Subject: Small bench reflow oven

Hello,

We sell soldering equipment to repair shops, schools and small electronics makers. Many of them place surface-mount parts by hand and then struggle with hot air. Please design a desktop infrared reflow oven for us. We expect to sell 3,000 a year.

It must take boards up to 235 x 180 mm, with parts up to 15 mm high, weighing up to 0.4 kg. Lead-free paste needs at least 250 °C at the board and a rise of 1 °C per second or more. Customers run about five loads an hour. They pick a stored profile, and they want to see the solder melt.

The oven stands on a shelf: at most 350 mm wide, 370 mm deep with everything that sticks out (the hose aside) and 200 mm high. One person carries it, so keep it under 8 kg. It runs on 220 V, 50 Hz through a standard IEC C13 lead and may draw 1,000 W. Flux fumes leave through the customer's own 110 mm hose.

It must be built to IEC 61010-1. In a 25 °C room, whatever the user grips stays below 55 °C and the rest of the outside below 70 °C. Opening it takes less than 25 N and stops the heating. A failed control must not let it overheat.

Factory cost should be at most 160 euros, with no more than 25,000 euros of tooling in all.

The maker is a general appliance firm. It has presses, sheet-metal and machine shops, welding, moulding and a paint line, and it buys castings, extrusions, glass, ceramics, rubber, boards and electrical units from the usual suppliers.

Regards,
Product manager, bench equipment

## Design

**What the shelf allows**

The board and the shelf settle the layout. I lay the 235 mm side of the board across the oven. Turned the other way, the tray grows by 55 mm, and an oven of about 325 mm over handle and hose spigot becomes 380 mm, against 370 allowed.

The electronics could stand beside the chamber, where it is cooler. But the chamber and its heater terminals already need a case 310 mm wide, and the display board is 93 x 70 mm and must face the user. Even upright it makes the oven 380 mm wide, and the limit is 350. So the electronics go above the chamber, behind a sloping control face, and I must keep heat and fumes away from them.

For loading I weigh a hinged door against a drawer. With a door, the user reaches in between walls at about 200 °C. A drawer brings the boards out to be laid in from above, so I take the drawer. Two bought ball slides, 230 mm long, fill the depth of the case and open 180 mm. They are rated for 8 kg; the drawer is about 1 kg and its load 0.4 kg. They sit below the tray, in its shade.

**Heat from above**

One heater over the middle won't do. With the heater axis about 47 mm above the board, the direct radiation at the front and rear edges, 90 mm away, is only a fifth of that in the middle. Two tubes 90 mm apart give the middle 85% and those edges about half of what falls under a tube. A bright liner has to return the rest. A second pair below the tray, at the same distance, adds some 50 mm of height and breaks the 200 mm limit.

Tray, a bare full-size board, hood and liner sides weigh about 1.05 kg and hold some 600 J/K. At 1 °C/s they take 600 W, so I choose 800 W and leave about 200 W for losses. Each heater is a FeCrAl coil in a quartz tube 12 mm across and 240 mm long. In series, each coil needs 30 ohms: 220² / 60 = 807 W at 3.7 A. That is 4.1 m of 0.5 mm wire at 6.2 W/cm². In parallel each needs 120 ohms, which in the same length means 0.25 mm wire at twice the surface load.

The tubes end in steatite caps, held behind stainless plates with 0.8 mm of play at each end. The liner widens by about 0.75 mm when hot and quartz hardly at all, so a rigid mounting would pull on the tube. The live studs end 8 mm from the cover.

The liner is stainless 304: 0.5 mm for the hood, 0.8 mm for sides and floor. It stands 3 mm above the base on six stainless stand-offs, and has 12 mm of foil-faced ceramic fibre board round it. Roof, front slope and upper sides lose about 0.08 x 0.055 x 160 / 0.012 = 59 W into the electronics space. The relay adds 5 W. A 40 mm fan, at its free rating of 11 m³/h, carries that off with a rise of about 18 °C.

Two thermocouples hang with their tips at 61 mm above the bench. The top of a 1.6 mm board lies at 39.4 mm, so parts up to 21 mm high pass below them.

**Cooling with a fan that dislikes heat**

Five loads an hour leave 12 minutes each, so the chamber needs forced cooling. A 120 mm all-metal fan at the rear draws room air through slots in the base, the floor louvres, the tray and the rear louvres, and blows it into a 108 mm spigot for the hose. The fan bears air at 150 °C; the chamber's air reaches about 240 °C. I therefore put a sheet shroud between louvres and fan and let room air in at its foot. Equal parts at 240 and 25 °C mix to about 130 °C. The shroud is closed above, and felt seals the upper half of the fan's inlet, so that fumes don't rise into the electronics.

**A door with a hot side and a cool side**

The drawer front is an insulated box: a painted outer skin and a bare stainless hot face 18 mm apart, with 16 mm of fibre board between them. Only four M3 screws in steatite spacers join the two faces. Stainless screw and spacer each pass about 0.006 W/K, so the four pairs pass 0.05 W/K, or 7 W at a difference of 140 °C. The handle is screwed to the outer skin alone. Two borosilicate panes, 8 mm apart, fill a window of 160 x 28 mm, and the tray's front wall is cut away behind it.

There is no rubbing seal at the mouth. The hot face stops 0.5 mm in front of the liner's edges. A spring leaf of 0.4 mm stainless holds the drawer shut. The drawer also works a microswitch in series with the relay's input. A hand-reset cut-out at 300 °C, on the roof over the rear heater, breaks the heater circuit itself if the relay sticks.

**Sheet work without dies**

At 3,000 a year, press dies for the large case sheets would use up the 25,000 euros. I have the sheet laser-cut and folded, and turret-punched where there are louvres or lanced tabs. That asks for one gauge per piece, straight bends and reliefs where a bend ends. The case needs no frame: base, one-piece cover and flat rear panel, all 1 mm DC01, stiffen each other through their lips. At 1.5 mm they would add about 1.2 kg and use most of the margin to 8 kg.

Fibre boards of 4 mm and more are routed, with inside corners of 3.5 mm or more. Caps and door spacers are dry-pressed and fired, at 12,000 of each a year. The front pane's gasket, the display's gasket and its window are cut on steel-rule dies. The control face carries one polycarbonate film with five formed keys, which saves separate buttons. Slides, fans, relay, transformer, fused inlet, rocker, display and cut-out are catalogue units.

**Order of assembly**

The base gets its nuts, feet, floor insulation, the liner floor with the slides, and the drawer switch. The liner is welded, fitted with sensors and cut-out, insulated and screwed down. With the left heater plate on, the heaters slide in from the right and the other plate closes behind them. The equipped rear panel follows, then the drawer. With the cover still off, catch and switch are set in their slots. The cover comes last: its earth is bolted and its leads plugged before it is lowered and slid back.

**Check against the brief**

- Boards 235 x 180 mm: met; the tray's floor is flat over 235.8 x 186.8 mm. Parts 15 mm high: met, with 21 mm. Load 0.4 kg: met by the slides' rating.
- 250 °C and 1 °C/s: designed for 280 °C; both to be tested. A 0.4 kg board takes about 250 W more at that rate than a bare one, which uses up the reserve and misses the rate: after losses, 600 / 850 gives 0.7 °C/s, and 1 °C/s would need 1,050 W, both before the heat that the exhaust fan must remove with the fumes. Will the buyer accept 0.7 for such boards, or a supply above 1,000 W? Five loads an hour: to be tested. Stored profiles: they depend on the controller's firmware; to be tested.
- Seeing the solder: partly met; the window spans 160 mm of the width, so the outer parts of a full board are seen only at an angle. Its top edge lies 26.6 mm above the board and 115 mm in front of the board's middle, which is thus seen at 13° at most, with the eye nearly level with the tray. Will that do for the buyer?
- Size: met, at 313 mm wide over the fan's screws, 326 deep and 177 high; behind the inlet, 370 - 286 = 84 mm remain for the C13 plug and the bend of its lead. Mass: estimated at 6.5 kg, to be weighed.
- Supply: met, with a C14 inlet and about 830 W. Hose: it fits the 108 mm spigot. Fumes: missed while the oven heats; the exhaust fan stands, and some can escape at the unsealed mouth. So the fan must also run slowly then, with heaters stronger by the heat it removes. The 170 W still free warm only 170 x 3600 / (1.2 x 1,000 x 215) = 2.4 m³/h of room air to 240 °C; whether so little holds the fumes back is to be tested.
- Handle and skin: estimated at 45 and 62 °C; to be tested. The front pane and the spigot will probably miss the 70 °C: the pane faces a hot one across 8 mm of air, and the spigot carries air at about 130 °C as cooling starts. The pane needs a third one in front, with room air rising between; the gap, and the room left for fingers at the handle, have to be worked out. The bleed must grow to four parts of room air per part of chamber air: (240 + 4 x 25) / 5 = 68 °C. That is close, and cooling slows, as the chamber's share of the fan's air falls from a half to a fifth; the spigot and the five loads an hour are to be tested with it.
- Opening force: the catch is estimated at 7 to 11 N; to be tested.
- Heat stops on opening: met while the drawer switch and the relay work, missed if either fails closed. The cut-out and the mains rocker remain then, but neither acts on opening, so a second drawer switch must break the heater circuit itself. The link between the two heaters, at the right, is the nearest wire for it to break. But stacked on the first switch it would cover the leads that rise from the lugs there, and at the left the catch is in the way. Its place, and the distance from its mains leads to the low-voltage ones, have to be worked out.
- Overheating: the cut-out provides for it; to be tested. IEC 61010-1: to be tested, but the drawer is earthed only through its slides and catch, which the standard doesn't accept as the sole path unless they are made for it. It needs a flexible earth lead that follows its 180 mm.
- Cost and tooling: not costed; parts, labour and tools have to be added up against the 160 and 25,000 euros. Folded sheet, the single film and catalogue units serve both.

Some weak spots stay open. When the drawer is open, the last 24 mm of a full-size board still lies under the brow, so it goes in at a slant; does that suit the buyer, with parts loose in paste? The board's front and rear edges depend on reflected heat, so the 250 °C must be measured there too; if they lag, the tubes must move apart. The bleed costs about a quarter of the chamber's cooling air, and more once it grows for the spigot. If the electronics fan fails, the standing exhaust fan may see an estimated 147 °C of its 150. That is too close for an estimate, so the electronics fan needs a speed signal, at whose loss the controller stops the heating. These airflow figures rest on assumed losses and need measuring on the first oven. Small notches for the slides stay open in the liner's rear wall.

Open points; the model that follows has none of these changes yet:

- Holding up release: the hot pane and spigot, heating with the drawer open, fumes, the drawer's earth, the electronics fan's signal, and the costing.
- Waiting for the buyer: the slow rise of heavy boards, the view and the slanted loading.

design.py (build123d, millimetres) builds the pieces and their assembly, and ends with product, the parts list, where each made piece names the folder of its shop programs. Its other words: bodies: what moves as one, the first standing still; joins: how the copies of a body hold; joints: a tree, each at 0 in the pose drawn; holds_by: the pair that keeps a setting, or hand, or load; stops: copies that meet at the end of a range; followers: pushed along until they touch; cables: drawn only; order: each copy with the way it comes from, and how far; show: about six seconds of the product at work; comes_out: pulls right out; bends: pressed aside as the other moves; carries: the load of its use; yearly: how many are made in a year; spec: the ratings, loads, sizes and flows of such a product; turn: leaves its place by turning; drives: what moves each axis; tools: tool points with their payload; harnesses: wires and cables with their ends, holds and runs, cut to length. Part 1 of 4:

FILE: design.py
"""Desktop infrared reflow oven with a drawer: 220 V, 800 W, working area 180 x 235."""

import math

from build123d import *


UP, DOWN, LEFT, RIGHT, FRONT, REAR = (0, 0, 1), (0, 0, -1), (-1, 0, 0), (1, 0, 0), (0, -1, 0), (0, 1, 0)
SIDES = (-1, 1)
ON = (Align.CENTER, Align.CENTER, Align.MIN)
UNDER = (Align.CENTER, Align.CENTER, Align.MAX)

# Sheet and fastenings; inner bend radii are one thickness, but for the catch's
STEEL = 1.0
STAINLESS = 0.8
BEND = 2 * STEEL  # outer radius
BRIGHT_BEND = 2 * STAINLESS
RELIEF = 0.6  # beside a bend that ends within an edge
CORNER_GAP = 0.2  # of folded corners; the cover's two front ones are then TIG-welded and ground, and are drawn open
RUNNING = 0.05  # play a side within bought units
CLEAR = {2: 2.4, 2.5: 2.9, 3: 3.4, 3.5: 4, 4: 4.5}
STUD_HOLE, SEAM_HOLE = {3: 3.7, 4: 5}, 4  # wider over studs, and for M3 screws between folded pieces
PITCH = {3: 0.5, 4: 0.7, 6: 1, 10: 0.75}
PAN_HEAD = {2: (4, 1.6), 2.5: (5, 2.1), 2.9: (5.5, 2.4), 3: (5.6, 2.4), 3.5: (6.6, 2.9), 4: (8, 3.1)}  # diameter, height
FLAT_HEAD = (5.5, 1.65)  # ISO 7046 M3: diameter, height
SOCKET_HEAD = (5.5, 3, 2.5)  # ISO 4762 M3: diameter, height, key
NUT = {2: (4, 1.6), 2.5: (5, 2), 3: (5.5, 2.4), 4: (7, 3.2), 6: (10, 3), 10: (13, 2)}  # across flats, height
WASHER = {2: (2.2, 5, 0.3), 3: (3.2, 7, 0.5), 4: (4.3, 9, 0.8), 6: (6.4, 12, 1.6)}  # bore, outside, thickness
CLINCH = {3: (4.2, 6.3, 1.5), 4: (5.4, 7.9, 2)}  # shank, body, height
CLINCH_SHANK = 0.9
WELD_NUT, WELD_NUT_PILOT = (7.5, 3), (4.5, 0.55)  # DIN 929 M3: across flats and height; its pilot's diameter and height
STUD_FLANGE = {3: 4.5, 4: 5.5}
STUD_FLANGE_H = 1
WELD_BUSH = (5, 6.5, 10, 7.5)  # ISO 13918 IT M3: outside, flange, length, depth of thread
SPACER = {2: (2.2, 5), 2.5: (2.7, 5), 3: (3.2, 6)}  # bore, outside
WIDE_TAB, NARROW_TAB = (0.8, 6.3), (0.8, 4.8)  # IEC 61210 push-on tabs
RING_TERMINAL = 0.8  # thickness of a crimped ring between two nuts
LOCK_WASHER = {2: (2.4, 4.4, 0.5), 3: (3.6, 6.2, 0.8), 4: (4.6, 7.6, 0.9)}  # DIN 127 B, pressed flat: bore, outside, thickness
CLIP_W, CLIP_T, CLIP_BEND, CLIP_HOLE, CLIP_REACH = 10, 1.2, 1, 4.4, 8  # nylon P-clip; the reach is from its screw to the bundle's skin

# Case
WIDTH, DEPTH = 310, 255
HALF = WIDTH / 2
FOOT_H, SEAM_Z, BROW_Z, TOP_Z = 12, 75, 109, 177
BROW_Y, CROWN_Y = -4, 47
FLOOR_Z, CEILING_Z, BACK_Y = FOOT_H + STEEL, TOP_Z - STEEL, DEPTH - STEEL
LIP, SEAM_LIP, LIP_Y, SCREW_INSET = 11, 7, 48, 6.5
JAMB, SILL_Y = 10.5, 17.5
APRON_W, APRON_Z, APRON_ARCH = 278, 6, 2.5
CHEEK_Y = 23.5
SOFFIT_Y = 18  # the painted soffit ends short of the hot liner
TAB_X, TAB_W, TAB_Z, TAB_END_Z = 140, 10, 66, 61  # the cover's front tabs
VENT_W, VENT_H, VENT_PITCH, VENT_Y, VENT_Z = 3.5, 32, 9, 225, 135
VENTS = 16
INTAKE_L, INTAKE_W, INTAKE_PITCH, INTAKES = 44, 4, (50, 8), (2, 7)
INTAKE_Y = 64
BLEED_Y, BLEEDS = 232, (2, 4)  # room air for the exhaust fan, under its shroud
FOOT_D, FOOT_TIP_D, FOOT_SINK, FOOT_SEAT = 24, 20, 9, 3.4
FEET = [(s * 140, y) for s in SIDES for y in (35, 236)]
REAR_SCREW_X = (-120, 0, 120)
LOW_SCREWS = [(x, FOOT_H + SCREW_INSET) for x in REAR_SCREW_X] + [(s * (HALF - SCREW_INSET), 67) for s in SIDES]
HIGH_SCREWS = [(x, TOP_Z - SCREW_INSET) for x in REAR_SCREW_X] + [(s * (HALF - SCREW_INSET), z) for s in SIDES for z in (92, 151)]

# Control face: x as in the product, v up the slope from the brow, depths inward from its outside
SLOPE = Vector(0, CROWN_Y - BROW_Y, TOP_Z - BROW_Z)
PANEL = Plane((0, BROW_Y, BROW_Z), x_dir=RIGHT, z_dir=Vector(RIGHT).cross(SLOPE))
OUTWARD, INWARD = tuple(PANEL.z_dir), tuple(-PANEL.z_dir)
OVERLAY_W, OVERLAY_H, OVERLAY_R, OVERLAY_V = 286, 69, 4, 42
OVERLAY_T = 0.254  # stock 10 mil keypad film
SCREEN_X, SCREEN_V, SCREEN_W, SCREEN_H = 85, 51.5, 71, 40
SCREEN_PLAY, SCREEN_T, SCREEN_FOAM = 0.5, 1, 4  # the window lies behind the steel, pressed there by foam on the display's bezel
LAMPS = [(19.5, 59.5), (19.5, 31.5)]
LAMP_D, LAMP_HOLE, LAMP_HEAD, LAMP_HEAD_H, LAMP_LENS, LAMP_DOME, LAMP_BARREL = 10, 10.2, 12, 2.5, 8.5, 0.6, 14
KEY_W, KEY_PITCH, KEY_X, KEY_V, KEY_PLAY = 14, 20.5, 83.5, 19, 0.25
KEYS = [(KEY_X + k * KEY_PITCH, KEY_V) for k in range(-2, 3)]
KEY_PROUD, KEY_R = 0.5, 1  # the keys are pillows in the overlay's film
KEY_TRAVEL = 0.25
TACT_W, TACT_H, TACT_BODY_H, TACT_BUTTON, TACT_STEM = 6, 4.5, 3.5, 3.5, 0.8
TACT_LEGS, TACT_LEG_PITCH = (9, 0.7, 0.3), 4.5

# Boards and display
BOARD_T, BOARD_R, BOARD_INSET = 1.6, 2, 5
CONTROLLER_W, CONTROLLER_H, CONTROLLER_X, CONTROLLER_V, CONTROLLER_SPACER = 144, 64, -68, 46, 6
CONTROLLER_HOLES = [(k * (CONTROLLER_W / 2 - BOARD_INSET), s * (CONTROLLER_H / 2 - BOARD_INSET)) for k in (-1, 0, 1) for s in SIDES]
CONTROLLER_STUDS = [(CONTROLLER_X + x, CONTROLLER_V - y) for x, y in CONTROLLER_HOLES]
KEY_BOARD_W, KEY_BOARD_H, KEY_BOARD_V, KEY_SPACER = 116, 22, 14.5, 2
KEY_STUD_PITCH, KEY_STUD_V = 108, (KEY_BOARD_V, 8, KEY_BOARD_V)
KEY_STUDS = [(KEY_X + k * KEY_STUD_PITCH / 2, v) for k, v in zip((-1, 0, 1), KEY_STUD_V)]
KEY_BOARD_HOLES = [(x - KEY_X, v - KEY_BOARD_V) for x, v in KEY_STUDS]
STUD_SEAT = STEEL + STUD_FLANGE_H
KEY_BOARD_DEPTH = STUD_SEAT + KEY_SPACER
LCD_W, LCD_H, LCD_PITCH, LCD_HOLE = 93, 70, (88, 65), 3
LCD_BEZEL, LCD_VIEW, LCD_FRONT, LCD_SKIN = (83, 50), (72, 40), 7.6, 0.5
LCD_NETS = ["GND", "+5V", "CONTRAST", "LCD_RS", "GND", "LCD_E", *[f"LCD_D{k}" for k in range(8)], "LCD_CS1", "LCD_CS2", "LCD_RESET", "LCD_BIAS", "BACKLIGHT", "GND"]  # KS0108 pin order
KEY_NETS = ["GND", *[f"KEY{k + 1}" for k in range(len(KEYS))]]
LCD_PINS, LCD_HEADER_X, LCD_SPACER = len(LCD_NETS), -8.5, 3
HEADER_PITCH, HEADER_PIN, HEADER_GRIP, HEADER_OUT, HEADER_TAIL = 2.54, 0.64, 0.02, 6, 3
LCD_SCREWS = [(SCREEN_X + sx * LCD_PITCH[0] / 2, SCREEN_V + sv * LCD_PITCH[1] / 2) for sx in SIDES for sv in SIDES]
FRAME_W, FRAME_H, FRAME_PITCH, FRAME_OPEN_W, FRAME_BAR, FRAME_SPACER = 114, 73, (106, 28), 81, 14, 15
FRAME_STUDS = [(SCREEN_X + sx * FRAME_PITCH[0] / 2, SCREEN_V + sv * FRAME_PITCH[1] / 2) for sx in SIDES for sv in SIDES]
FRAME_DEPTH = STUD_SEAT + FRAME_SPACER
LCD_DEPTH = FRAME_DEPTH - LCD_SPACER - BOARD_T

# Fans: side, depth, hole pitch, hole, flange, bore, hub, strut depth
BIG_FAN = dict(side=120, depth=25, pitch=105, hole=4.3, flange=4, bore=115, hub=64, strut=3.6)
SMALL_FAN = dict(side=40, depth=10, pitch=32, hole=2.8, flange=5, bore=37.4, hub=21, strut=2)
FAN_BLADES, FAN_STRUTS = 7, 3
FAN_BOSS, FAN_BOSS_D, FAN_BOSS_THREAD = (-30, 7), 9, 8  # the exhaust fan's M4 earth boss, on its left side
BIG_FAN_Z, SMALL_FAN_Y, SMALL_FAN_Z = 84, 55.5, 124
BIG_FAN_HOLES = [(sx * BIG_FAN["pitch"] / 2, BIG_FAN_Z + sz * BIG_FAN["pitch"] / 2) for sx in SIDES for sz in SIDES]
SMALL_FAN_HOLES = [(SMALL_FAN_Y + sy * SMALL_FAN["pitch"] / 2, SMALL_FAN_Z + sz * SMALL_FAN["pitch"] / 2) for sy in SIDES for sz in SIDES]
BIG_GUARD = dict(radii=(15, 23, 31, 39, 47), slot=5, spoke=4, spokes=6)  # ISO 13857: slots to 6 stand 10 or more from the rotor
SMALL_GUARD = dict(radii=(9, 16), slot=4.5, spoke=4, spokes=4)

# Rear panel
SPIGOT_PLATE, SPIGOT_D, SPIGOT_L = 118, 108, 44  # takes 110 exhaust hose
SPIGOT_BORE, GUARD_INSET, GUARD_T = SPIGOT_D - 2 * STEEL, 10, 2
INLET_X, INLET_Z, INLET_CUT, INLET_PITCH = -86, 135, (27.5, 31), 40  # IEC 60320 C14 with fuse
INLET_COLLAR, INLET_PROUD, INLET_T, INLET_EAR, INLET_BEHIND = (30, 34), 5.5, 3, 4.5, 24
INLET_MOUTH, INLET_KEY, INLET_WELL, INLET_PIN, INLET_PINS_Y = (24.5, 16.5), 5, 16.5, (2, 4), 5
INLET_PINS, INLET_PIN_L, INLET_TAB = [(-7, INLET_PINS_Y - 2), (7, INLET_PINS_Y - 2), (0, INLET_PINS_Y + 2)], (12, 12, 15), 8  # live, neutral, earth
INLET_SCREWS = [(INLET_X + s * INLET_PITCH / 2, INLET_Z) for s in SIDES]
FUSE_D, FUSE_GLASS, FUSE_L, FUSE_CAP, FUSE_Y, FUSE_Z = 5.2, 4.8, 20, 5, -9.3, -11  # IEC 60127 5 x 20
FUSE_DRAWER, FUSE_PLAY, FUSE_LID, FUSE_BARB, FUSE_CLIP, FUSE_GRIP = (24, 9, 22), 0.1, 2, 0.3, 0.4, 0.4
ROCKER_X, ROCKER_CUT, ROCKER_RIM, ROCKER_RIM_T, ROCKER_BEHIND, ROCKER_TILT = -130, (28.5, 22), (31, 25), 2.2, 17, 13
ROCKER_R, ROCKER_W, ROCKER_TIP, ROCKER_DISH, ROCKER_PLAY = 12.5, 18, 5.5, 1.5, 0.15
ROCKER_WELL, ROCKER_PIVOT_D, ROCKER_PIVOT_L, ROCKER_BARB, ROCKER_SNAP = 5.5, 1.2, 21, 0.6, (3, 11)
ROCKER_TABS, ROCKER_TAB = (10, 11), 9  # from supply to load tab, and from pole to pole
TRANSFORMER_X, TRANSFORMER_Z, TRANSFORMER_PITCH, TRANSFORMER_FEET = 102, 141, 54, 65
CORE_W, CORE_H, CORE_STACK, COIL_W, COIL_H, COIL_L = 41, 33, 17, 28, 20, 33  # EI 41 core
TRANSFORMER_STUDS = [(TRANSFORMER_X + s * TRANSFORMER_PITCH / 2, TRANSFORMER_Z) for s in SIDES]

# Relay on its heat sink under the top
RELAY_X, RELAY_Y = 0, 160
RELAY_L, RELAY_W, RELAY_H, RELAY_BASE, RELAY_PITCH, RELAY_SEAT, RELAY_POLES = 60, 45, 23, 3, 47.6, 14, (48.6, 25.4)
RELAY_R, RELAY_HEAD_ROOM, RELAY_POCKET, RELAY_POCKET_PITCH = 2, 10, (17, 11), 53.6
RELAY_LAMP_X, RELAY_LAMP_D, RELAY_LAMP_H = 8, 3, 1
RELAY_PLATE, RELAY_SCREWS = (10, 9, 1), (4, 3)  # load terminals at the left, control terminals at the right
SINK_L, SINK_W, SINK_BASE, SINK_PITCH, SINK_RELIEF = 88, 84, 6, 74, 8
FIN_H, FIN_T, FIN_PITCH, FINS = 20, 1.5, 7, 3
SINK_STUDS = [(RELAY_X + s * SINK_PITCH / 2, RELAY_Y) for s in SIDES]

# Chamber
CHAMBER_HALF, CHEEK_X = 122, 153.5
WALL_X = CHAMBER_HALF + STAINLESS
MOUTH_Y, CHEEK_SLANT = 19.5, 22  # lintel, floor lip and the cheeks' noses frame the mouth, 0.5 behind the shut door
HOOD_T, LINTEL_Z, LINTEL_LIP, ROOF_Z, CHAMBER_Y = 0.5, 68, 5, 102, 216.5
EAVE_Z, SKIRT_Z = SEAM_Z + STEEL, FLOOR_Z + HOOD_T
KNEE_Y = MOUTH_Y + ROOF_Z - EAVE_Z
STANDOFF, DECK_Z = 3, 31  # the liner stands off the base, on six stand-offs with strips of insulation round them; the top of its deck
STANDOFF_D, STANDOFF_ROOM = 5.4, 6.5  # the heavy M3 barrel seats the liner on 12 mm2: 82 MPa with its screw at 0.6 N m
LINER_Z = FLOOR_Z + STANDOFF + STAINLESS
LAP, WALL_FOOT_X, WALL_FOOT_Y = 12, 146, (46, 208)  # spot-welded flanges and foot
LINER_SCREW_X, LINER_SCREW_Y = 141, (52, 117, 182)
LINER_SCREWS = [(s * LINER_SCREW_X, y) for s in SIDES for y in LINER_SCREW_Y]
LOUVRE_L, LOUVRE_W, LOUVRE_H, LOUVRE_PITCH, LOUVRES, LOUVRE_Z = 96, 8, 5, 11, 5, 60
LOUVRE_ROWS = [(k - (LOUVRES - 1) / 2) * LOUVRE_PITCH for k in range(LOUVRES)]
PASS_W, PASS_Z, STRIKER_PASS_X, STRIKER_PASS_Z = 12, 37, 113.5, 25  # openings for slides and strikers in the rear wall; no finger passes beside them
LAGGING, DUCT_W, DUCT_H = 12, 104, 60
MITRE = LAGGING * math.sin(math.radians(45))
FLOOR_LAGGING_W, FLOOR_LAGGING_L, STRIP_X = 174, 194, (88, 148)
# Cold air bleeds in at the shroud's open foot (1040 mm2) and below the gasket's arch (640 mm2), and is over half of what the exhaust fan takes.
# With the chamber's air at 240 C the fan meets about 100 C while it stands, and 130 C as it starts
SHROUD_W, SHROUD_Y, SHROUD_LAP = 124, 225.5, 8  # the mixing box between the rear louvres and the fan
SHROUD_PORTS = dict(radii=(45,), slot=25, spoke=5, spokes=4)  # the disc that they leave shields the fan's motor
SHROUD_TOP_Z = BIG_FAN_Z + SHROUD_W / 2
FAN_GASKET_D, FAN_GASKET_BORE, FAN_GASKET_T = 126, 116, 5  # a strip laid in an arch, squeezed to 3.5 between shroud and fan
TAPE_T, TAPE_LEGS = 0.1, (24, 16)
ROUTED_R = 3.5  # inside corners of fibre board
LAGGING_X, LAGGING_Y, LAGGING_Z = WALL_X + STAINLESS, CHAMBER_Y + HOOD_T + LAGGING, ROOF_Z + LAGGING
CORNER_TAPE_Z = (STRIKER_PASS_Z, LAGGING_Z - TAPE_LEGS[1])

# Earth points and cable clips
EARTH_STUDS = [((-66.5, 236, FLOOR_Z), UP), ((-88, BACK_Y, 82), FRONT), ((-80, 215, CEILING_Z), DOWN), ((-120, BACK_Y, 82), FRONT), ((-110, BACK_Y, 157), FRONT),
               ((-LINER_SCREW_X, WALL_FOOT_Y[1] - LAP / 2, LINER_Z + STAINLESS), UP)]
EARTH_SEAT = STUD_FLANGE_H + WASHER[4][2]
UNDER_NUT = RING_TERMINAL + LOCK_WASHER[4][2]
BOND_SEAT = EARTH_SEAT + UNDER_NUT + NUT[4][1]  # two studs take a second ring, for the fan and the liner; every ring has a nut to itself
CLIP_SEAT = STUD_FLANGE_H + 2 * CLIP_T + CORNER_GAP
CLIPS = {  # bundle, stud's foot, stud's way, way from the bundle to the stud
    "primary": (3, (35, BACK_Y, 150), FRONT, DOWN),
    "drawer switch": (3, (130, BACK_Y, 62), FRONT, RIGHT),
    "relay near": (3, (62, 135, CEILING_Z), DOWN, LEFT),
    "fan near": (3, (125, 98, CEILING_Z), DOWN, REAR),
    "fan far": (3, (25, 98, CEILING_Z), DOWN, REAR),
    "relay far": (3, (-2, 99, CEILING_Z), DOWN, FRONT),
    "mains": (4, (-35, BACK_Y, 150), FRONT, DOWN),
}

# Heaters and sensors
MIDDLE_Y, HEATER_PITCH, HEATER_Z = 114, 90, 86
HEATER_Y = [MIDDLE_Y + s * HEATER_PITCH / 2 for s in SIDES]
TUBE_D, TUBE_WALL, TUBE_L = 12, 1, 240
WIRE_D, HELIX_D, HELIX_PITCH, HELIX_TURNS = 0.5, 8.5, 1.4, 153  # 4.1 m of live FeCrAl wire: 30 ohms, 400 W at 110 V, 6.2 W a cm2
TAIL_D, TAIL_HOLE, TAIL_IN = 1, 1.1, 3  # cold tails of three twisted strands, welded into the terminals
CAP_D, CAP_L, CAP_SOCKET, CAP_SOCKET_D, NECK_D, NECK_L, CAP_BORE = 17, 12, 10, 12.6, 11, 17, 3.3
CAP_PLAY, CAP_CHAMFER, CAP_KEY, CAP_KEY_L = 0.5, 0.5, 5.8, 2.5
NECK_END = CAP_L - CAP_SOCKET + NECK_L
TERMINAL_D, TERMINAL_FLATS, TERMINAL_HEAD_L, TERMINAL_L, TERMINAL_THREAD, TERMINAL_CHAMFER = 3, 5.5, 5, 23.5, 9, 0.4
PLATE_L, PLATE_H, PLATE_PITCH, PLATE_ROOM = 112, 22, 40, 2
PLATE_SCREW_Y = [MIDDLE_Y + s * PLATE_PITCH / 2 for s in SIDES]
SENSORS = [(s * 40, MIDDLE_Y) for s in SIDES]
SENSOR_TIP_Z, SENSOR_D, SENSOR_L, BEAD_D, SENSOR_BARE = 61, 2, 62, 1.2, 5
HOLDER_D, HOLDER_L, HOLDER_Z = 3, 44, 74
BUSH_D, BUSH_HOLE, BUSH_HEAD, BUSH_HEAD_H, BUSH_L, BUSH_NECK, BUSH_NECK_L = 6, 6.4, 10, 2.5, 6, 4.6, 6
BUSH_CHAMFER, BUSH_RELIEF = 0.6, 1.5
CUTOUT_X, CUTOUT_Y, CUTOUT_PITCH = -70, HEATER_Y[1], 24  # right over the rear heater, where the roof heats fastest
CUTOUT_D, CUTOUT_H, CUTOUT_L, CUTOUT_EAR, CUTOUT_TOP = 16, 13, 32, 0.8, 22
CUTOUT_TAB_PITCH, RESET_D, RESET_H = 12, 3, 5
CUTOUT_SCREWS = [(CUTOUT_X + s * CUTOUT_PITCH / 2, CUTOUT_Y) for s in SIDES]

# Drawer, with its places as shut
DRAWN_OUT, STROKE = 142, 180
FACE_TOP_Z, BOX_W, BOX_Y = 74, 287, 19
FACE_H, FACE_Z = FACE_TOP_Z - FOOT_H, (FACE_TOP_Z + FOOT_H) / 2
WINDOW_W, WINDOW_H, WINDOW_R, WINDOW_Z = 160, 28, 4, 52
PANE_T, PANE_LAP, PANE_ROOM, GASKET_T, GASKET_SET, DOOR_CORE, DOOR_PAD = 3, 5, 1, 3, 2, 8, 4
PANE_W, PANE_H = WINDOW_W + 2 * PANE_LAP, WINDOW_H + 2 * PANE_LAP
REVEAL = (WINDOW_W + 2 * PANE_ROOM, WINDOW_H + 2 * PANE_ROOM, WINDOW_R, DOOR_CORE)  # between the panes
DOOR_ROOM = DOOR_CORE + 2 * (PANE_T + GASKET_SET)
PANE_Y = (GASKET_SET, GASKET_SET + PANE_T + DOOR_CORE)
HEEL_Z = 15  # what passes over the sill clears it by 2
BACK_W, BACK_H, FILL_W, FILL_H = BOX_W - 3, 57.5, BOX_W - 5, 57
DOOR_SPACER_D, DOOR_SPACER_BORE, DOOR_SPACER_HOLE, HEAD_HOLE = 10, 7, 10.5, 8.5
HANDLE_L, HANDLE_D, HANDLE_PITCH, HANDLE_Z, HANDLE_REACH, HANDLE_CHAMFER = 96, 9, 64, 22, 20, 0.5
POST_FOOT_D, POST_FOOT_L, POST_ROOT_D, POST_ROOT_L, POST_TIP_D = 9, 4.5, 7.5, 5.5, 5
POST_NECK = HANDLE_REACH - HANDLE_D / 2
POST_PLAY, POST_THREAD, POST_DRILLED = 0.1, 7, 9
HANDLE_POSTS = [(s * HANDLE_PITCH / 2, HANDLE_Z) for s in SIDES]
TRAY_W, TRAY_L, TRAY_H, TRAY_Z = 239, 190, 14, 37
TRAY_Y = DOOR_ROOM + STEEL
TRAY_NOTCH = WINDOW_W + 4  # the front wall is cut away behind the window; each of its two ends takes two spot welds
SLOT_L, SLOT_W, SLOT_PITCH, SLOTS, SLOTS_Y = 31, 4, (35.5, 9), (5, 16), 131.5
LANCE, LANCE_Y = 8, 150
BACK_SCREWS = [(s * 100, 61) for s in SIDES]
EAR_SCREWS = [(s * 113, 25) for s in SIDES]
DOOR_HOLES = BACK_SCREWS + EAR_SCREWS  # four M3 screws in steatite spacers are all that joins the hot face to the outer skin: 0.05 W/K

# Slides, drawer switch and catch
SLIDE_L, SLIDE_H, SLIDE_T, RAIL_H, RAIL_T, BALL_D, BALL_Z, CAGE_L = 230, 17, 10, 11, 1, 2.5, 6, 44
SLIDE_X, SLIDE_Y, SLIDE_Z = 94, 21, 26
FIXED_HOLES, MOVING_HOLES, COLLAR_D, COLLAR_H = (20, 95, 170), (20, 110), 4.6, 2.5
ACCESS_AT, ACCESS_D = 162, 7
BALL_ROWS = [(s * (SLIDE_H + RAIL_H - 2 * RAIL_T) / 4, BALL_Z) for s in SIDES]
STOP_L, STOP_W, STOP_H, STOP_PITCH = 2, 1.2, 7, 7.2
RUNNER_X, RUNNER_T, RUNNER_LEG, RUNNER_Y, RUNNER_L, RUNNER_Z = SLIDE_X + SLIDE_T, 1.5, 13, 24, 189, 18
LANCE_X = RUNNER_X + RUNNER_T + CORNER_GAP + STAINLESS / 2
EAR_X, EAR_H, STRIKER_H, SWITCH_STRIKER_X, CATCH_STRIKER_X = 119, 14.5, 5, 110, 112
SWITCH_STRIKER_BEND = 30  # slanted, so that the switch's lever can't hook behind it
SWITCH_X, SWITCH_Y, SWITCH_SPACER, SWITCH_PITCH, SWITCH_CASE, SWITCH_BELOW = 121, 241, 4, 9.5, (19.8, 10.2, 6.4), 2.9
SWITCH_LUG, SWITCH_LUG_PITCH = (0.5, 3.3, 2), 8
# The switch stands behind the rear insulation; the hot striker meets only the tip of its steel lever. It trips with that tip 8.8 +/- 0.8 from its holes, and bears 1.1 more.
# With the drawer shut and cold it is slid forward in its slots until it clicks, and then 0.4 on; the runner grows by 0.6 when hot
SWITCH_TRIP, SWITCH_OVERTRAVEL, SWITCH_SETTING = 8.8, 0.4, 3
SWITCH_STRIKER_Y = SWITCH_Y - SWITCH_TRIP + SWITCH_OVERTRAVEL
LEVER_PIVOT, LEVER, LEVER_PIN, LEVER_EAR, LEVER_FREE, LEVER_SWING = (-8, 8.3), (22, 0.3, 3.6), 1, 2.6, 10, 12
SWITCH_SCREWS = [(SWITCH_X + s * SWITCH_PITCH / 2, SWITCH_Y) for s in SIDES]
# The catch is clamped close above its striker, so that friction can't wedge it. At a friction of 0.27 to 0.63 it shuts with 6 to 13 N and lets go at 7 to 11 N, at 620 MPa
CATCH_T, CATCH_R, CATCH_W, CATCH_X, CATCH_STUD_Z, CATCH_SETTING = 0.4, 1.6, 8, -110.5, (31, 41), 2.4
CATCH_ARM_Z, CATCH_NOSE_Y, CATCH_NOSE_Z, CATCH_LEAD = 24, 240, 21.2, 10
CATCH_LEAD_ANGLE, CATCH_HOLD_ANGLE, CATCH_PRELOAD = 16, 40, 1.1
CATCH_STUDS = [(CATCH_X, z) for z in CATCH_STUD_Z]
CATCH_KNEE_Y = CATCH_NOSE_Y + (CATCH_ARM_Z - CATCH_NOSE_Z) / math.tan(math.radians(CATCH_HOLD_ANGLE))
CATCH_STRIKER_Y = CATCH_NOSE_Y + (RUNNER_Z + STRIKER_H - CATCH_PRELOAD - CATCH_NOSE_Z) / math.tan(math.radians(CATCH_HOLD_ANGLE)) + RUNNER_T

# The work: a panel of three pairs of boards
WORK_W, WORK_L, WORK_Y, WORK_PITCH, WORK_SPLIT = 189, 140, 48, 63, 60


def folded(corners, t, radius=None):
    """Section of a sheet that runs along the corners and lies to their left."""
    line, radius = [Vector(*c) for c in corners], radius or t
    ways = [(b - a).normalized() for a, b in zip(line, line[1:])]
    lefts = [Vector(-w.Y, w.X) for w in ways]
    other = [p + (a + b) * (t / (1 + a.dot(b))) for p, a, b in zip(line, lefts[:1] + lefts, lefts + lefts[-1:])]
    with BuildSketch() as section:
        Polygon(*line, *other[::-1], align=None)
        for k in range(1, len(line) - 1):
            inner, outer = (other[k], line[k]) if ways[k - 1].cross(ways[k]).Z > 0 else (line[k], other[k])
            fillet(section.vertices().sort_by_distance(inner)[0], radius)
            fillet(section.vertices().sort_by_distance(outer)[0], radius + t)
    return section.sketch


def guard_slots(radii, slot, spoke, spokes):
    """Ring slots between spokes."""
    with BuildSketch() as slots:
        for r in sorted(radii, reverse=True):
            Circle(r + slot / 2)
            Circle(r - slot / 2, mode=Mode.SUBTRACT)
        with PolarLocations(max(radii), spokes, 180 / spokes):
            Rectangle(2 * max(radii), spoke, mode=Mode.SUBTRACT)
    return slots.sketch


def across(y):
    """The upright plane at y, with x and z as in the product; its normal points to the front."""
    return Plane.XZ.offset(-y)


def facing(point, way, x_dir=None):
    """The place at a point with z along way."""
    return Plane(point, x_dir=x_dir, z_dir=way).location


def on_panel(x, v, depth=0):
    """A place on the control face that looks outward."""
    return PANEL.location * Location((x, v, -depth))


def behind_panel(x, v, depth):
    """A place behind the control face that looks inward."""
    return on_panel(x, v, depth) * Rotation(180, 0, 0)


def raised(places, height):
    return [place * Location((0, 0, height)) for place in places]


# ---- Case


def seam_reliefs():
    """Bend reliefs in both side walls, where the lips along the seam begin."""
    with BuildPart() as reliefs, Locations([(s * HALF, LIP_Y - RELIEF / 2, SEAM_Z) for s in SIDES]):
        Box(2 * BEND, RELIEF, 2 * (BEND + RELIEF))
    return reliefs.part


def make_base():
    with BuildPart() as base:
        channel = [(-HALF, SEAM_Z), (-HALF, FOOT_H), (HALF, FOOT_H), (HALF, SEAM_Z)]
        extrude(across(LIP_Y) * folded(channel, STEEL), LIP_Y - BEND - STEEL)
        extrude(across(BACK_Y - BEND) * folded([(SEAM_LIP - HALF, SEAM_Z), *channel, (HALF - SEAM_LIP, SEAM_Z)], STEEL), BACK_Y - BEND - LIP_Y)
        # jambs beside the drawer, and lips for the rear panel
        with BuildSketch(Plane.XY.offset(FOOT_H + BEND)) as jambs:
            add(folded([(HALF - JAMB, 0), (HALF, 0), (HALF, LIP)], STEEL))
            mirror(about=Plane.YZ)
        extrude(amount=SEAM_Z - FOOT_H - BEND, dir=UP)
        with BuildSketch(Plane.XY.offset(FOOT_H)):
            add(jambs.sketch_local)
            Rectangle(WIDTH, 2 * BEND, mode=Mode.INTERSECT)
        extrude(amount=BEND, dir=UP)
        with BuildSketch(Plane.XY.offset(FLOOR_Z + BEND)):
            add(folded([(HALF, BACK_Y - LIP), (HALF, BACK_Y), (HALF - LIP, BACK_Y)], STEEL))
            mirror(about=Plane.YZ)
        extrude(amount=SEAM_Z - STEEL - FLOOR_Z - 2 * BEND, dir=UP)
        extrude(Plane.YZ * folded([(BACK_Y - LIP, FOOT_H), (BACK_Y, FOOT_H), (BACK_Y, FOOT_H + LIP)], STEEL), HALF - LIP - STEEL, both=True)
        # floor: room for the drawer front, air intakes of chamber and bleed, clinch nuts, slots for the drawer switch
        with BuildSketch(Plane.XY.offset(FOOT_H)):
            Rectangle(WIDTH - 2 * JAMB, 2 * (SILL_Y + BEND + RELIEF))
            for y, count in ((INTAKE_Y, INTAKES), (BLEED_Y, BLEEDS)):
                with Locations((0, y)), GridLocations(*INTAKE_PITCH, *count):
                    SlotOverall(INTAKE_L, INTAKE_W)
            with Locations(FEET):
                Circle(CLINCH[4][0] / 2)
            with Locations(LINER_SCREWS):
                Circle(STANDOFF_D / 2)
            with Locations(SWITCH_SCREWS):
                SlotCenterToCenter(SWITCH_SETTING, CLEAR[2], rotation=90)
        extrude(amount=STEEL, mode=Mode.SUBTRACT)
        # the sill turns down into an apron with an arched edge
        extrude(Plane.YZ * folded([(SILL_Y + LIP, FLOOR_Z), (SILL_Y, FLOOR_Z), (SILL_Y, APRON_Z)], STEEL), APRON_W / 2, both=True)
        with BuildSketch(across(SILL_Y)):
            with BuildLine():
                arch = SagittaArc((-APRON_W / 2, APRON_Z), (APRON_W / 2, APRON_Z), APRON_ARCH)
                Line(arch @ 1, arch @ 0)
            make_face()
        extrude(amount=-STEEL, mode=Mode.SUBTRACT)
        with BuildSketch(across(BACK_Y)), Locations(LOW_SCREWS):
            Circle(CLINCH[3][0] / 2)
        extrude(amount=STEEL, mode=Mode.SUBTRACT)
        add(seam_reliefs(), mode=Mode.SUBTRACT)
    return base.part


def make_cover():
    crown, brow, chin = Vector(CROWN_Y, TOP_Z), Vector(BROW_Y, BROW_Z), Vector(0, SEAM_Z)
    down = (brow - crown).normalized()
    tab_y, inset = CHEEK_Y - STEEL, STEEL + CORNER_GAP
    with BuildPart() as cover:
        # rear lip, top, control face, brow, soffit and tabs
        spine = [(BACK_Y, TOP_Z - LIP), (BACK_Y, TOP_Z), crown, brow, chin, (tab_y, SEAM_Z), (tab_y, TAB_END_Z)]
        extrude(Plane.YZ * folded(spine, STEEL), HALF, both=True)
        with BuildSketch(Plane.YZ.offset(HALF - BEND), Plane.YZ.offset(-HALF)):  # room for the side walls
            with Locations(crown + down * (STEEL + CORNER_GAP)):
                Rectangle(DEPTH, 2 * DEPTH, rotation=math.degrees(math.atan2(SLOPE.Z, SLOPE.Y)), align=(Align.MIN, Align.CENTER))
            with Locations((BEND, TAB_END_Z)):
                Rectangle(CHEEK_Y, 2 * LIP, align=Align.MIN)
        extrude(amount=BEND, dir=RIGHT, mode=Mode.SUBTRACT)
        with BuildSketch(Plane.XY.offset(TAB_END_Z)):
            with Locations((0, CHEEK_Y)):
                Rectangle(WIDTH, 2 * BEND + STEEL)
                Rectangle(2 * TAB_X - TAB_W, 2 * (CHEEK_Y - SOFFIT_Y))
                with GridLocations(2 * TAB_X, 0, 2, 1):
                    Rectangle(TAB_W, TAB_W, mode=Mode.SUBTRACT)
        extrude(amount=SEAM_Z + STEEL - TAB_END_Z, mode=Mode.SUBTRACT)
        # side walls with their lips; their front edges lie behind the control face
        arch = [(HALF - SEAM_LIP, SEAM_Z), (HALF, SEAM_Z), (HALF, TOP_Z), (-HALF, TOP_Z), (-HALF, SEAM_Z), (SEAM_LIP - HALF, SEAM_Z)]
        extrude(across(BACK_Y - BEND) * folded(arch, STEEL), BACK_Y - BEND - LIP_Y)
        with BuildSketch(Plane.YZ.offset(HALF - STEEL), Plane.YZ.offset(-HALF)):
            Polygon((DEPTH, TOP_Z), crown, brow, chin, (DEPTH, SEAM_Z), align=None)
            offset(amount=-inset, kind=Kind.INTERSECTION)
            with Locations((BEND + STEEL, SEAM_Z)):
                Rectangle(LIP_Y, LIP, align=Align.MIN)
            Polygon((LIP_Y, SEAM_Z), (LIP_Y, TOP_Z - BEND), (BROW_Y, TOP_Z - LIP_Y), (BROW_Y, SEAM_Z + LIP), (BEND + STEEL, SEAM_Z), align=None, mode=Mode.INTERSECT)
        extrude(amount=STEEL, dir=RIGHT)
        with BuildSketch(Plane.XY.offset(SEAM_Z + BEND + STEEL)):
            add(folded([(HALF, BACK_Y - LIP), (HALF, BACK_Y), (HALF - LIP, BACK_Y)], STEEL))
            mirror(about=Plane.YZ)
        extrude(amount=CEILING_Z - LIP - SEAM_Z - BEND - STEEL, dir=UP)
        with BuildSketch(PANEL):
            with Locations((SCREEN_X, SCREEN_V)):
                RectangleRounded(SCREEN_W + 2 * SCREEN_PLAY, SCREEN_H + 2 * SCREEN_PLAY, STEEL)
            with Locations(KEYS):
                RectangleRounded(KEY_W + 2 * KEY_PLAY, KEY_W + 2 * KEY_PLAY, 2 * KEY_PLAY)
            with Locations(LAMPS):
                Circle(LAMP_HOLE / 2)
        extrude(amount=-STEEL, mode=Mode.SUBTRACT)
        with BuildSketch(Plane.YZ.offset(HALF)):
            with Locations((SMALL_FAN_Y, SMALL_FAN_Z)):
                add(guard_slots(**SMALL_GUARD))
            with Locations(SMALL_FAN_HOLES):
                Circle(CLEAR[3.5] / 2)
        extrude(amount=-STEEL, mode=Mode.SUBTRACT)
        with BuildSketch(Plane.YZ.offset(-HALF)), Locations([(VENT_Y - k * VENT_PITCH, VENT_Z) for k in range(VENTS)]):
            SlotOverall(VENT_H, VENT_W, rotation=90)
        extrude(amount=STEEL, mode=Mode.SUBTRACT)
        with BuildSketch(across(BACK_Y)), Locations(HIGH_SCREWS):
            Circle(CLINCH[3][0] / 2)
        extrude(amount=STEEL, mode=Mode.SUBTRACT)
        with BuildSketch(across(CHEEK_Y)), Locations([(s * TAB_X, TAB_Z) for s in SIDES]):
            Circle(SEAM_HOLE / 2)
        extrude(amount=STEEL, mode=Mode.SUBTRACT)
        add(seam_reliefs(), mode=Mode.SUBTRACT)
    return cover.part


def make_rear_panel():
    with BuildPart() as panel:
        with BuildSketch():
            with Locations((0, (FOOT_H + TOP_Z) / 2)):
                RectangleRounded(WIDTH, TOP_Z - FOOT_H, BEND)
            with Locations((0, BIG_FAN_Z)):
                Circle(SPIGOT_D / 2, mode=Mode.SUBTRACT)
            with Locations(BIG_FAN_HOLES):
                Circle(CLEAR[4] / 2, mode=Mode.SUBTRACT)
            with Locations(LOW_SCREWS + HIGH_SCREWS):
                Circle(SEAM_HOLE / 2, mode=Mode.SUBTRACT)
            with Locations(INLET_SCREWS):
                Circle(CLEAR[3] / 2, mode=Mode.SUBTRACT)
            with Locations(TRANSFORMER_STUDS + CATCH_STUDS):
                Circle(3 / 2, mode=Mode.SUBTRACT)
            with Locations((INLET_X, INLET_Z)):
                RectangleRounded(*INLET_CUT, BEND, mode=Mode.SUBTRACT)
            with Locations((ROCKER_X, INLET_Z)):
                Rectangle(*ROCKER_CUT, rotation=90, mode=Mode.SUBTRACT)
        extrude(amount=STEEL)
    return panel.part


def make_spigot_plate():
    with BuildPart() as plate:
        with BuildSketch():
            RectangleRounded(SPIGOT_PLATE, SPIGOT_PLATE, STEEL)
            Circle(SPIGOT_BORE / 2 - STEEL, mode=Mode.SUBTRACT)
            with GridLocations(BIG_FAN["pitch"], BIG_FAN["pitch"], 2, 2):
                Circle(CLEAR[4] / 2, mode=Mode.SUBTRACT)
        extrude(amount=STEEL)
    return plate.part


def make_tube(outside, bore, length):
    with BuildPart() as tube:
        with BuildSketch():
            Circle(outside / 2)
            Circle(bore / 2, mode=Mode.SUBTRACT)
        extrude(amount=length)
    return tube.part


def make_spigot_tube():
    return make_tube(SPIGOT_D, SPIGOT_BORE, SPIGOT_L)


def make_fan_guard():
    """It stands in the spigot, whose screws also hold the fan."""
    with BuildPart() as guard:
        with BuildSketch():
            Circle((SPIGOT_BORE - CORNER_GAP) / 2)
            add(guard_slots(**BIG_GUARD), mode=Mode.SUBTRACT)
        extrude(amount=GUARD_T)
    return guard.part


# ---- Chamber


def louvre_form():
    """The room under one louvre's outer face: it stands out to the front and opens downward."""
    with BuildPart() as form:
        with BuildSketch(Plane.YZ):
            Polygon((0, -LOUVRE_W / 2), (0, LOUVRE_W / 2), (-LOUVRE_H, -LOUVRE_W / 2), align=None)
        extrude(amount=LOUVRE_L / 2, both=True)
        with BuildSketch():
            Polygon((LOUVRE_L / 2, 0), (-LOUVRE_L / 2, 0), (LOUVRE_H - LOUVRE_L / 2, -LOUVRE_H), (LOUVRE_L / 2 - LOUVRE_H, -LOUVRE_H), align=None)
        extrude(amount=LOUVRE_W, both=True, mode=Mode.INTERSECT)
    return form.part


def rear_passes():
    """Notches up from the floor: one over each slide, and a low one for the striker beside it."""
    with BuildSketch() as notches:
        with GridLocations(2 * SLIDE_X + SLIDE_T, 0, 2, 1):
            Rectangle(PASS_W, PASS_Z, align=(Align.CENTER, Align.MIN))
        with Locations((RUNNER_X, 0)):
            Rectangle(STRIKER_PASS_X - RUNNER_X, STRIKER_PASS_Z, align=Align.MIN)
        mirror(about=Plane.YZ)
    return notches.sketch


def make_liner_hood():
    form = louvre_form()
    with BuildPart() as hood:
        corners = [(CHAMBER_Y, SKIRT_Z), (CHAMBER_Y, ROOF_Z), (KNEE_Y, ROOF_Z), (MOUTH_Y, EAVE_Z), (MOUTH_Y, LINTEL_Z), (MOUTH_Y + LINTEL_LIP, LINTEL_Z)]
        extrude(Plane.YZ * folded(corners, HOOD_T), CHAMBER_HALF, both=True)
        with Locations([(0, CHAMBER_Y - HOOD_T, LOUVRE_Z + row) for row in LOUVRE_ROWS]):
            add(form)
        with Locations([(0, CHAMBER_Y, LOUVRE_Z + row) for row in LOUVRE_ROWS]):
            add(form, mode=Mode.SUBTRACT)
        extrude(across(CHAMBER_Y) * rear_passes(), HOOD_T, mode=Mode.SUBTRACT)
        with BuildSketch(Plane.XY.offset(ROOF_Z)):
            with Locations(SENSORS):
                Circle(BUSH_HOLE / 2)
            with Locations(CUTOUT_SCREWS):
                Circle(CLEAR[3] / 2)
        extrude(amount=-HOOD_T, mode=Mode.SUBTRACT)
    return hood.part


def make_liner_floor():
    """A hat whose walls carry the slides. Its louvres let air in and shade the bench from the heaters."""
    form, rear = louvre_form().rotate(Axis.X, 90), CHAMBER_Y - 2 * HOOD_T
    half = [(WALL_FOOT_X, LINER_Z), (SLIDE_X, LINER_Z), (SLIDE_X, DECK_Z)]
    with BuildPart() as floor:
        extrude(across(rear) * folded(half + [(-x, z) for x, z in half[::-1]], STAINLESS), rear - MOUTH_Y - BEND)
        extrude(Plane.YZ * folded([(MOUTH_Y + LAP, DECK_Z), (MOUTH_Y, DECK_Z), (MOUTH_Y, SKIRT_Z)], STAINLESS), SLIDE_X - BEND, both=True)
        with BuildSketch(Plane.XY.offset(LINER_Z - STAINLESS)):  # room for the sides' skirts and the front feet's nuts
            with Locations((CHAMBER_HALF - HOOD_T, 0)):
                Rectangle(HALF - WALL_X, WALL_FOOT_Y[0], align=Align.MIN)
            mirror(about=Plane.YZ)
            with Locations(LINER_SCREWS):
                Circle(STUD_HOLE[3] / 2)
        extrude(amount=STAINLESS, dir=UP, mode=Mode.SUBTRACT)
        with Locations([(0, INTAKE_Y + row, DECK_Z - STAINLESS) for row in LOUVRE_ROWS]):
            add(form)
        with Locations([(0, INTAKE_Y + row, DECK_Z) for row in LOUVRE_ROWS]):
            add(form, mode=Mode.SUBTRACT)
        with BuildSketch(Plane.YZ.offset(SLIDE_X - STAINLESS), Plane.YZ.offset(-SLIDE_X)), Locations([(SLIDE_Y + y, SLIDE_Z) for y in FIXED_HOLES]):
            Circle(CLEAR[3] / 2)
        extrude(amount=STAINLESS, dir=RIGHT, mode=Mode.SUBTRACT)
    return floor.part

def make_right_liner_side():
    roof, rear = ROOF_Z - HOOD_T, CHAMBER_Y - HOOD_T
    y0, y1, z0, z1 = MOUTH_Y + BRIGHT_BEND, rear - BRIGHT_BEND, LINER_Z + BRIGHT_BEND, roof - BRIGHT_BEND
    foot_from, foot_to = WALL_FOOT_Y
    nose_y = y0 - BRIGHT_BEND * math.tan(math.radians(90 + CHEEK_SLANT) / 2)
    flat_x = CHAMBER_HALF + (CHEEK_Y - nose_y) / math.tan(math.radians(CHEEK_SLANT))
    cheek = [(CHAMBER_HALF, MOUTH_Y + LAP), (CHAMBER_HALF, nose_y), (flat_x, CHEEK_Y), (CHEEK_X, CHEEK_Y)]
    with BuildPart() as side:
        with BuildSketch(Plane.YZ.offset(CHAMBER_HALF)):
            Polygon((y0, SKIRT_Z), (foot_from - STEEL, SKIRT_Z), (foot_from - STEEL, z0), (y1, z0), (y1, z1), (MOUTH_Y + z1 - EAVE_Z, z1), (y0, EAVE_Z + BRIGHT_BEND), align=None)
        extrude(amount=STAINLESS)
        # cheek, which slants back from its nose to clear the cover's screw; foot, and laps under the hood's roof and rear wall
        extrude(Plane.XY.offset(SKIRT_Z) * folded(cheek, STAINLESS), EAVE_Z - SKIRT_Z)
        extrude(across(foot_to) * folded([(CHAMBER_HALF, LINER_Z + LAP), (CHAMBER_HALF, LINER_Z), (WALL_FOOT_X, LINER_Z)], STAINLESS), foot_to - foot_from)
        extrude(across(y1 - BEND) * folded([(WALL_X, roof - LAP), (WALL_X, roof), (WALL_X - LAP, roof)], STAINLESS), y1 - BEND - KNEE_Y - LAP / 2)
        extrude(Plane.XY.offset(STRIKER_PASS_Z + BEND) * folded([(WALL_X, rear - LAP), (WALL_X, rear), (WALL_X - LAP, rear)], STAINLESS), z1 - STRIKER_PASS_Z - 2 * BEND)
        with BuildSketch(Plane.YZ.offset(CHAMBER_HALF)):
            with Locations([(y, HEATER_Z) for y in HEATER_Y]):
                Circle(CAP_D / 2 + CAP_PLAY)
            with Locations([(y, HEATER_Z) for y in PLATE_SCREW_Y]):
                Circle(WELD_NUT_PILOT[0] / 2)
        extrude(amount=STAINLESS, mode=Mode.SUBTRACT)
        with BuildSketch(across(CHEEK_Y)), Locations((TAB_X, TAB_Z)):
            Circle(WELD_NUT_PILOT[0] / 2)
        extrude(amount=-STAINLESS, mode=Mode.SUBTRACT)
        with BuildSketch(Plane.XY.offset(LINER_Z)), Locations([(LINER_SCREW_X, y) for y in LINER_SCREW_Y]):
            Circle(SEAM_HOLE / 2)
        extrude(amount=STAINLESS, mode=Mode.SUBTRACT)
    return side.part


def make_left_liner_side():
    return mirror(make_right_liner_side(), Plane.YZ)


def make_fan_shroud():
    """A hood whose laps are welded to the liner's rear wall, with its middle on the y axis. It has no port at the bottom, so cold air from its open foot rises past the louvres."""
    half, lap_y = SHROUD_W / 2, CHAMBER_Y + HOOD_T
    hat = [(half + SHROUD_LAP, lap_y), (half, lap_y), (half, SHROUD_Y)]
    with BuildPart() as shroud:
        extrude(folded(hat + [(-x, y) for x, y in hat[::-1]], HOOD_T), half - 2 * HOOD_T - CORNER_GAP, both=True)
        extrude(Plane.YZ * folded([(SHROUD_Y, 0), (SHROUD_Y, half), (CHAMBER_Y, half)], HOOD_T), half - 2 * HOOD_T - CORNER_GAP, both=True)
        with BuildSketch(across(SHROUD_Y)):
            add(guard_slots(**SHROUD_PORTS).faces().sort_by(Axis.Y)[1:])
        extrude(amount=HOOD_T, mode=Mode.SUBTRACT)
    return shroud.part


def make_shroud_wall():
    """Closes the shroud where it stands above the roof."""
    with BuildPart() as wall:
        with BuildSketch():
            RectangleRounded(SHROUD_W + 2 * SHROUD_LAP, SHROUD_TOP_Z - ROOF_Z, STEEL, align=(Align.CENTER, Align.MIN))
        extrude(amount=HOOD_T)
    return wall.part


def make_shroud_insulation():
    with BuildPart() as board:
        with BuildSketch():
            Rectangle(SHROUD_W, SHROUD_TOP_Z - LAGGING_Z, align=(Align.CENTER, Align.MIN))
        extrude(amount=LAGGING)
    return board.part


def make_fan_gasket():
    """It seals the upper half of the fan's inlet, where fumes would rise into the electronics."""
    with BuildPart() as gasket:
        add(make_tube(FAN_GASKET_D, FAN_GASKET_BORE, FAN_GASKET_T))
        split(bisect_by=Plane.XZ)
    return gasket.part


def make_heater_plate():
    with BuildPart() as plate:
        with BuildSketch():
            RectangleRounded(PLATE_L, PLATE_H, BEND)
            with GridLocations(HEATER_PITCH, 0, 2, 1):
                Circle((NECK_D + CAP_PLAY) / 2, mode=Mode.SUBTRACT)
            with GridLocations(PLATE_PITCH, 0, 2, 1):
                Circle(CLEAR[3] / 2, mode=Mode.SUBTRACT)
        extrude(amount=STAINLESS)
    return plate.part


def make_roof_insulation():
    with BuildPart() as board:
        with BuildSketch():
            with Locations((0, (KNEE_Y + LAGGING_Y) / 2)):
                Rectangle(2 * LAGGING_X, LAGGING_Y - KNEE_Y)
            with Locations(SENSORS):
                Circle(LAGGING / 2, mode=Mode.SUBTRACT)
            with Locations((CUTOUT_X, CUTOUT_Y)):
                SlotOverall(CUTOUT_L + LAGGING / 2, CUTOUT_D + LAGGING / 2, mode=Mode.SUBTRACT)
            with Locations((0, CHAMBER_Y - HOOD_T + LAGGING)):  # the fan's shroud rises through it
                RectangleRounded(SHROUD_W + 2 * (SHROUD_LAP + ROUTED_R), 2 * LAGGING, ROUTED_R, mode=Mode.SUBTRACT)
        extrude(amount=LAGGING)
    return board.part


def make_front_insulation():
    """Its top face lies on the hood's slope. One bevel butts on the roof's board; the other lies on the soffit, and shuts the electronics off from the mouth."""
    with BuildPart() as board:
        with BuildSketch():
            Rectangle(2 * LAGGING_X, math.hypot(KNEE_Y - MOUTH_Y, ROOF_Z - EAVE_Z) + 2 * MITRE)
        extrude(amount=LAGGING)
        chamfer(board.edges().group_by(Axis.Z)[-1].filter_by(Axis.X), MITRE)
    return board.part


def make_side_insulation():
    knee, nose_y = LAGGING * math.tan(math.radians(22.5)), MOUTH_Y - LAGGING
    y0, z0 = CHEEK_Y + STAINLESS + ROUTED_R, LINER_Z + STAINLESS
    with BuildPart() as board:
        with BuildSketch() as outline:
            Polygon((y0, z0), (LAGGING_Y, z0), (LAGGING_Y, LAGGING_Z), (KNEE_Y - knee, LAGGING_Z), (nose_y, EAVE_Z + knee), (nose_y, EAVE_Z), (y0, EAVE_Z), align=None)
            fillet(outline.vertices().sort_by_distance((y0, EAVE_Z))[0], ROUTED_R)
            with Locations((MIDDLE_Y, HEATER_Z)):  # the heater plate and the heaters come out through it
                RectangleRounded(PLATE_L + 2 * PLATE_ROOM, PLATE_H + 2 * PLATE_ROOM, ROUTED_R, mode=Mode.SUBTRACT)
        extrude(amount=LAGGING)
    return board.part


def make_rear_insulation():
    """The board to the right of the shroud; turned over, it serves at the left."""
    with BuildPart() as board:
        with BuildSketch() as outline:
            with Locations((FAN_GASKET_D / 2, FLOOR_Z)):
                Rectangle(LAGGING_X - FAN_GASKET_D / 2, ROOF_Z - FLOOR_Z, align=Align.MIN)
            add(rear_passes(), mode=Mode.SUBTRACT)
            fillet(outline.vertices().filter_by_position(Axis.Y, PASS_Z - HOOD_T, PASS_Z + HOOD_T), ROUTED_R)
            fillet(outline.vertices().sort_by_distance((STRIKER_PASS_X, STRIKER_PASS_Z))[0], ROUTED_R)
        extrude(amount=LAGGING)
    return board.part


def make_foot_insulation():
    """The strip under the liner's right foot; turned over, it serves at the left."""
    (x0, x1), y0, y1, skirt = STRIP_X, MOUTH_Y + BEND, CHAMBER_Y - 2 * HOOD_T, CHAMBER_HALF - HOOD_T
    with BuildPart() as strip:
        with BuildSketch() as outline:
            Polygon((x0, y0), (skirt, y0), (skirt, WALL_FOOT_Y[0]), (x1, WALL_FOOT_Y[0]), (x1, y1), (x0, y1), align=None)
            fillet(outline.vertices(), STEEL)
            with Locations([(LINER_SCREW_X, y) for y in LINER_SCREW_Y]):
                Circle(STANDOFF_ROOM / 2, mode=Mode.SUBTRACT)
        extrude(amount=STANDOFF)
    return strip.part


def make_floor_insulation():
    with BuildPart() as board:
        with BuildSketch():
            with Locations((0, (MOUTH_Y + CHAMBER_Y) / 2)):
                Rectangle(FLOOR_LAGGING_W, FLOOR_LAGGING_L)
            with Locations((0, INTAKE_Y)):
                RectangleRounded(DUCT_W, DUCT_H, ROUTED_R, mode=Mode.SUBTRACT)  # leads from the intake to the louvres
        extrude(amount=LAGGING)
    return board.part


def lining_tape(width, height, radius, depth):
    """Foil over the cut edge of an opening keeps the board's fibres in."""
    with BuildPart() as tape:
        with BuildSketch():
            RectangleRounded(width, height, radius)
            offset(amount=-TAPE_T, mode=Mode.SUBTRACT)
        extrude(amount=depth)
    return tape.part


def make_duct_tape():
    return lining_tape(DUCT_W, DUCT_H, ROUTED_R, LAGGING)


def edge_tape(length):
    """Tape folded over an edge that lies on the z axis; its long leg runs toward -x."""
    with BuildPart() as tape:
        extrude(folded([(-TAPE_LEGS[0], 0), (0, 0), (0, -TAPE_LEGS[1])], TAPE_T), length / 2, both=True)
    return tape.part


def make_roof_tape():
    return edge_tape(LAGGING_Y - KNEE_Y)


def make_corner_tape():
    return edge_tape(CORNER_TAPE_Z[1] - CORNER_TAPE_Z[0])


def make_heater_tube():
    return make_tube(TUBE_D, TUBE_D - 2 * TUBE_WALL, TUBE_L)


def make_heater_coil():
    third, tip = HELIX_PITCH * (HELIX_TURNS // 3), TUBE_L / 2 + CAP_KEY_L - TERMINAL_HEAD_L + TAIL_IN
    with BuildPart() as coil:
        with BuildLine():
            path = [Helix(HELIX_PITCH, third, HELIX_D / 2, center=(0, 0, k * third - third / 2)) for k in (-1, 0, 1)]
        with BuildSketch(Plane(path[0] @ 0, z_dir=path[0] % 0)):
            Circle(WIRE_D / 2)
        sweep(is_frenet=True)
        for s in SIDES:
            with BuildLine():
                tail = FilletPolyline(((HELIX_D + TAIL_D) / 2, 0, s * 1.5 * third), (0, 0, s * 1.5 * third), (0, 0, s * tip), radius=2 * TAIL_D)
            with BuildSketch(Plane(tail @ 0, z_dir=tail % 0)):
                Circle(TAIL_D / 2)
            sweep()
    return coil.part
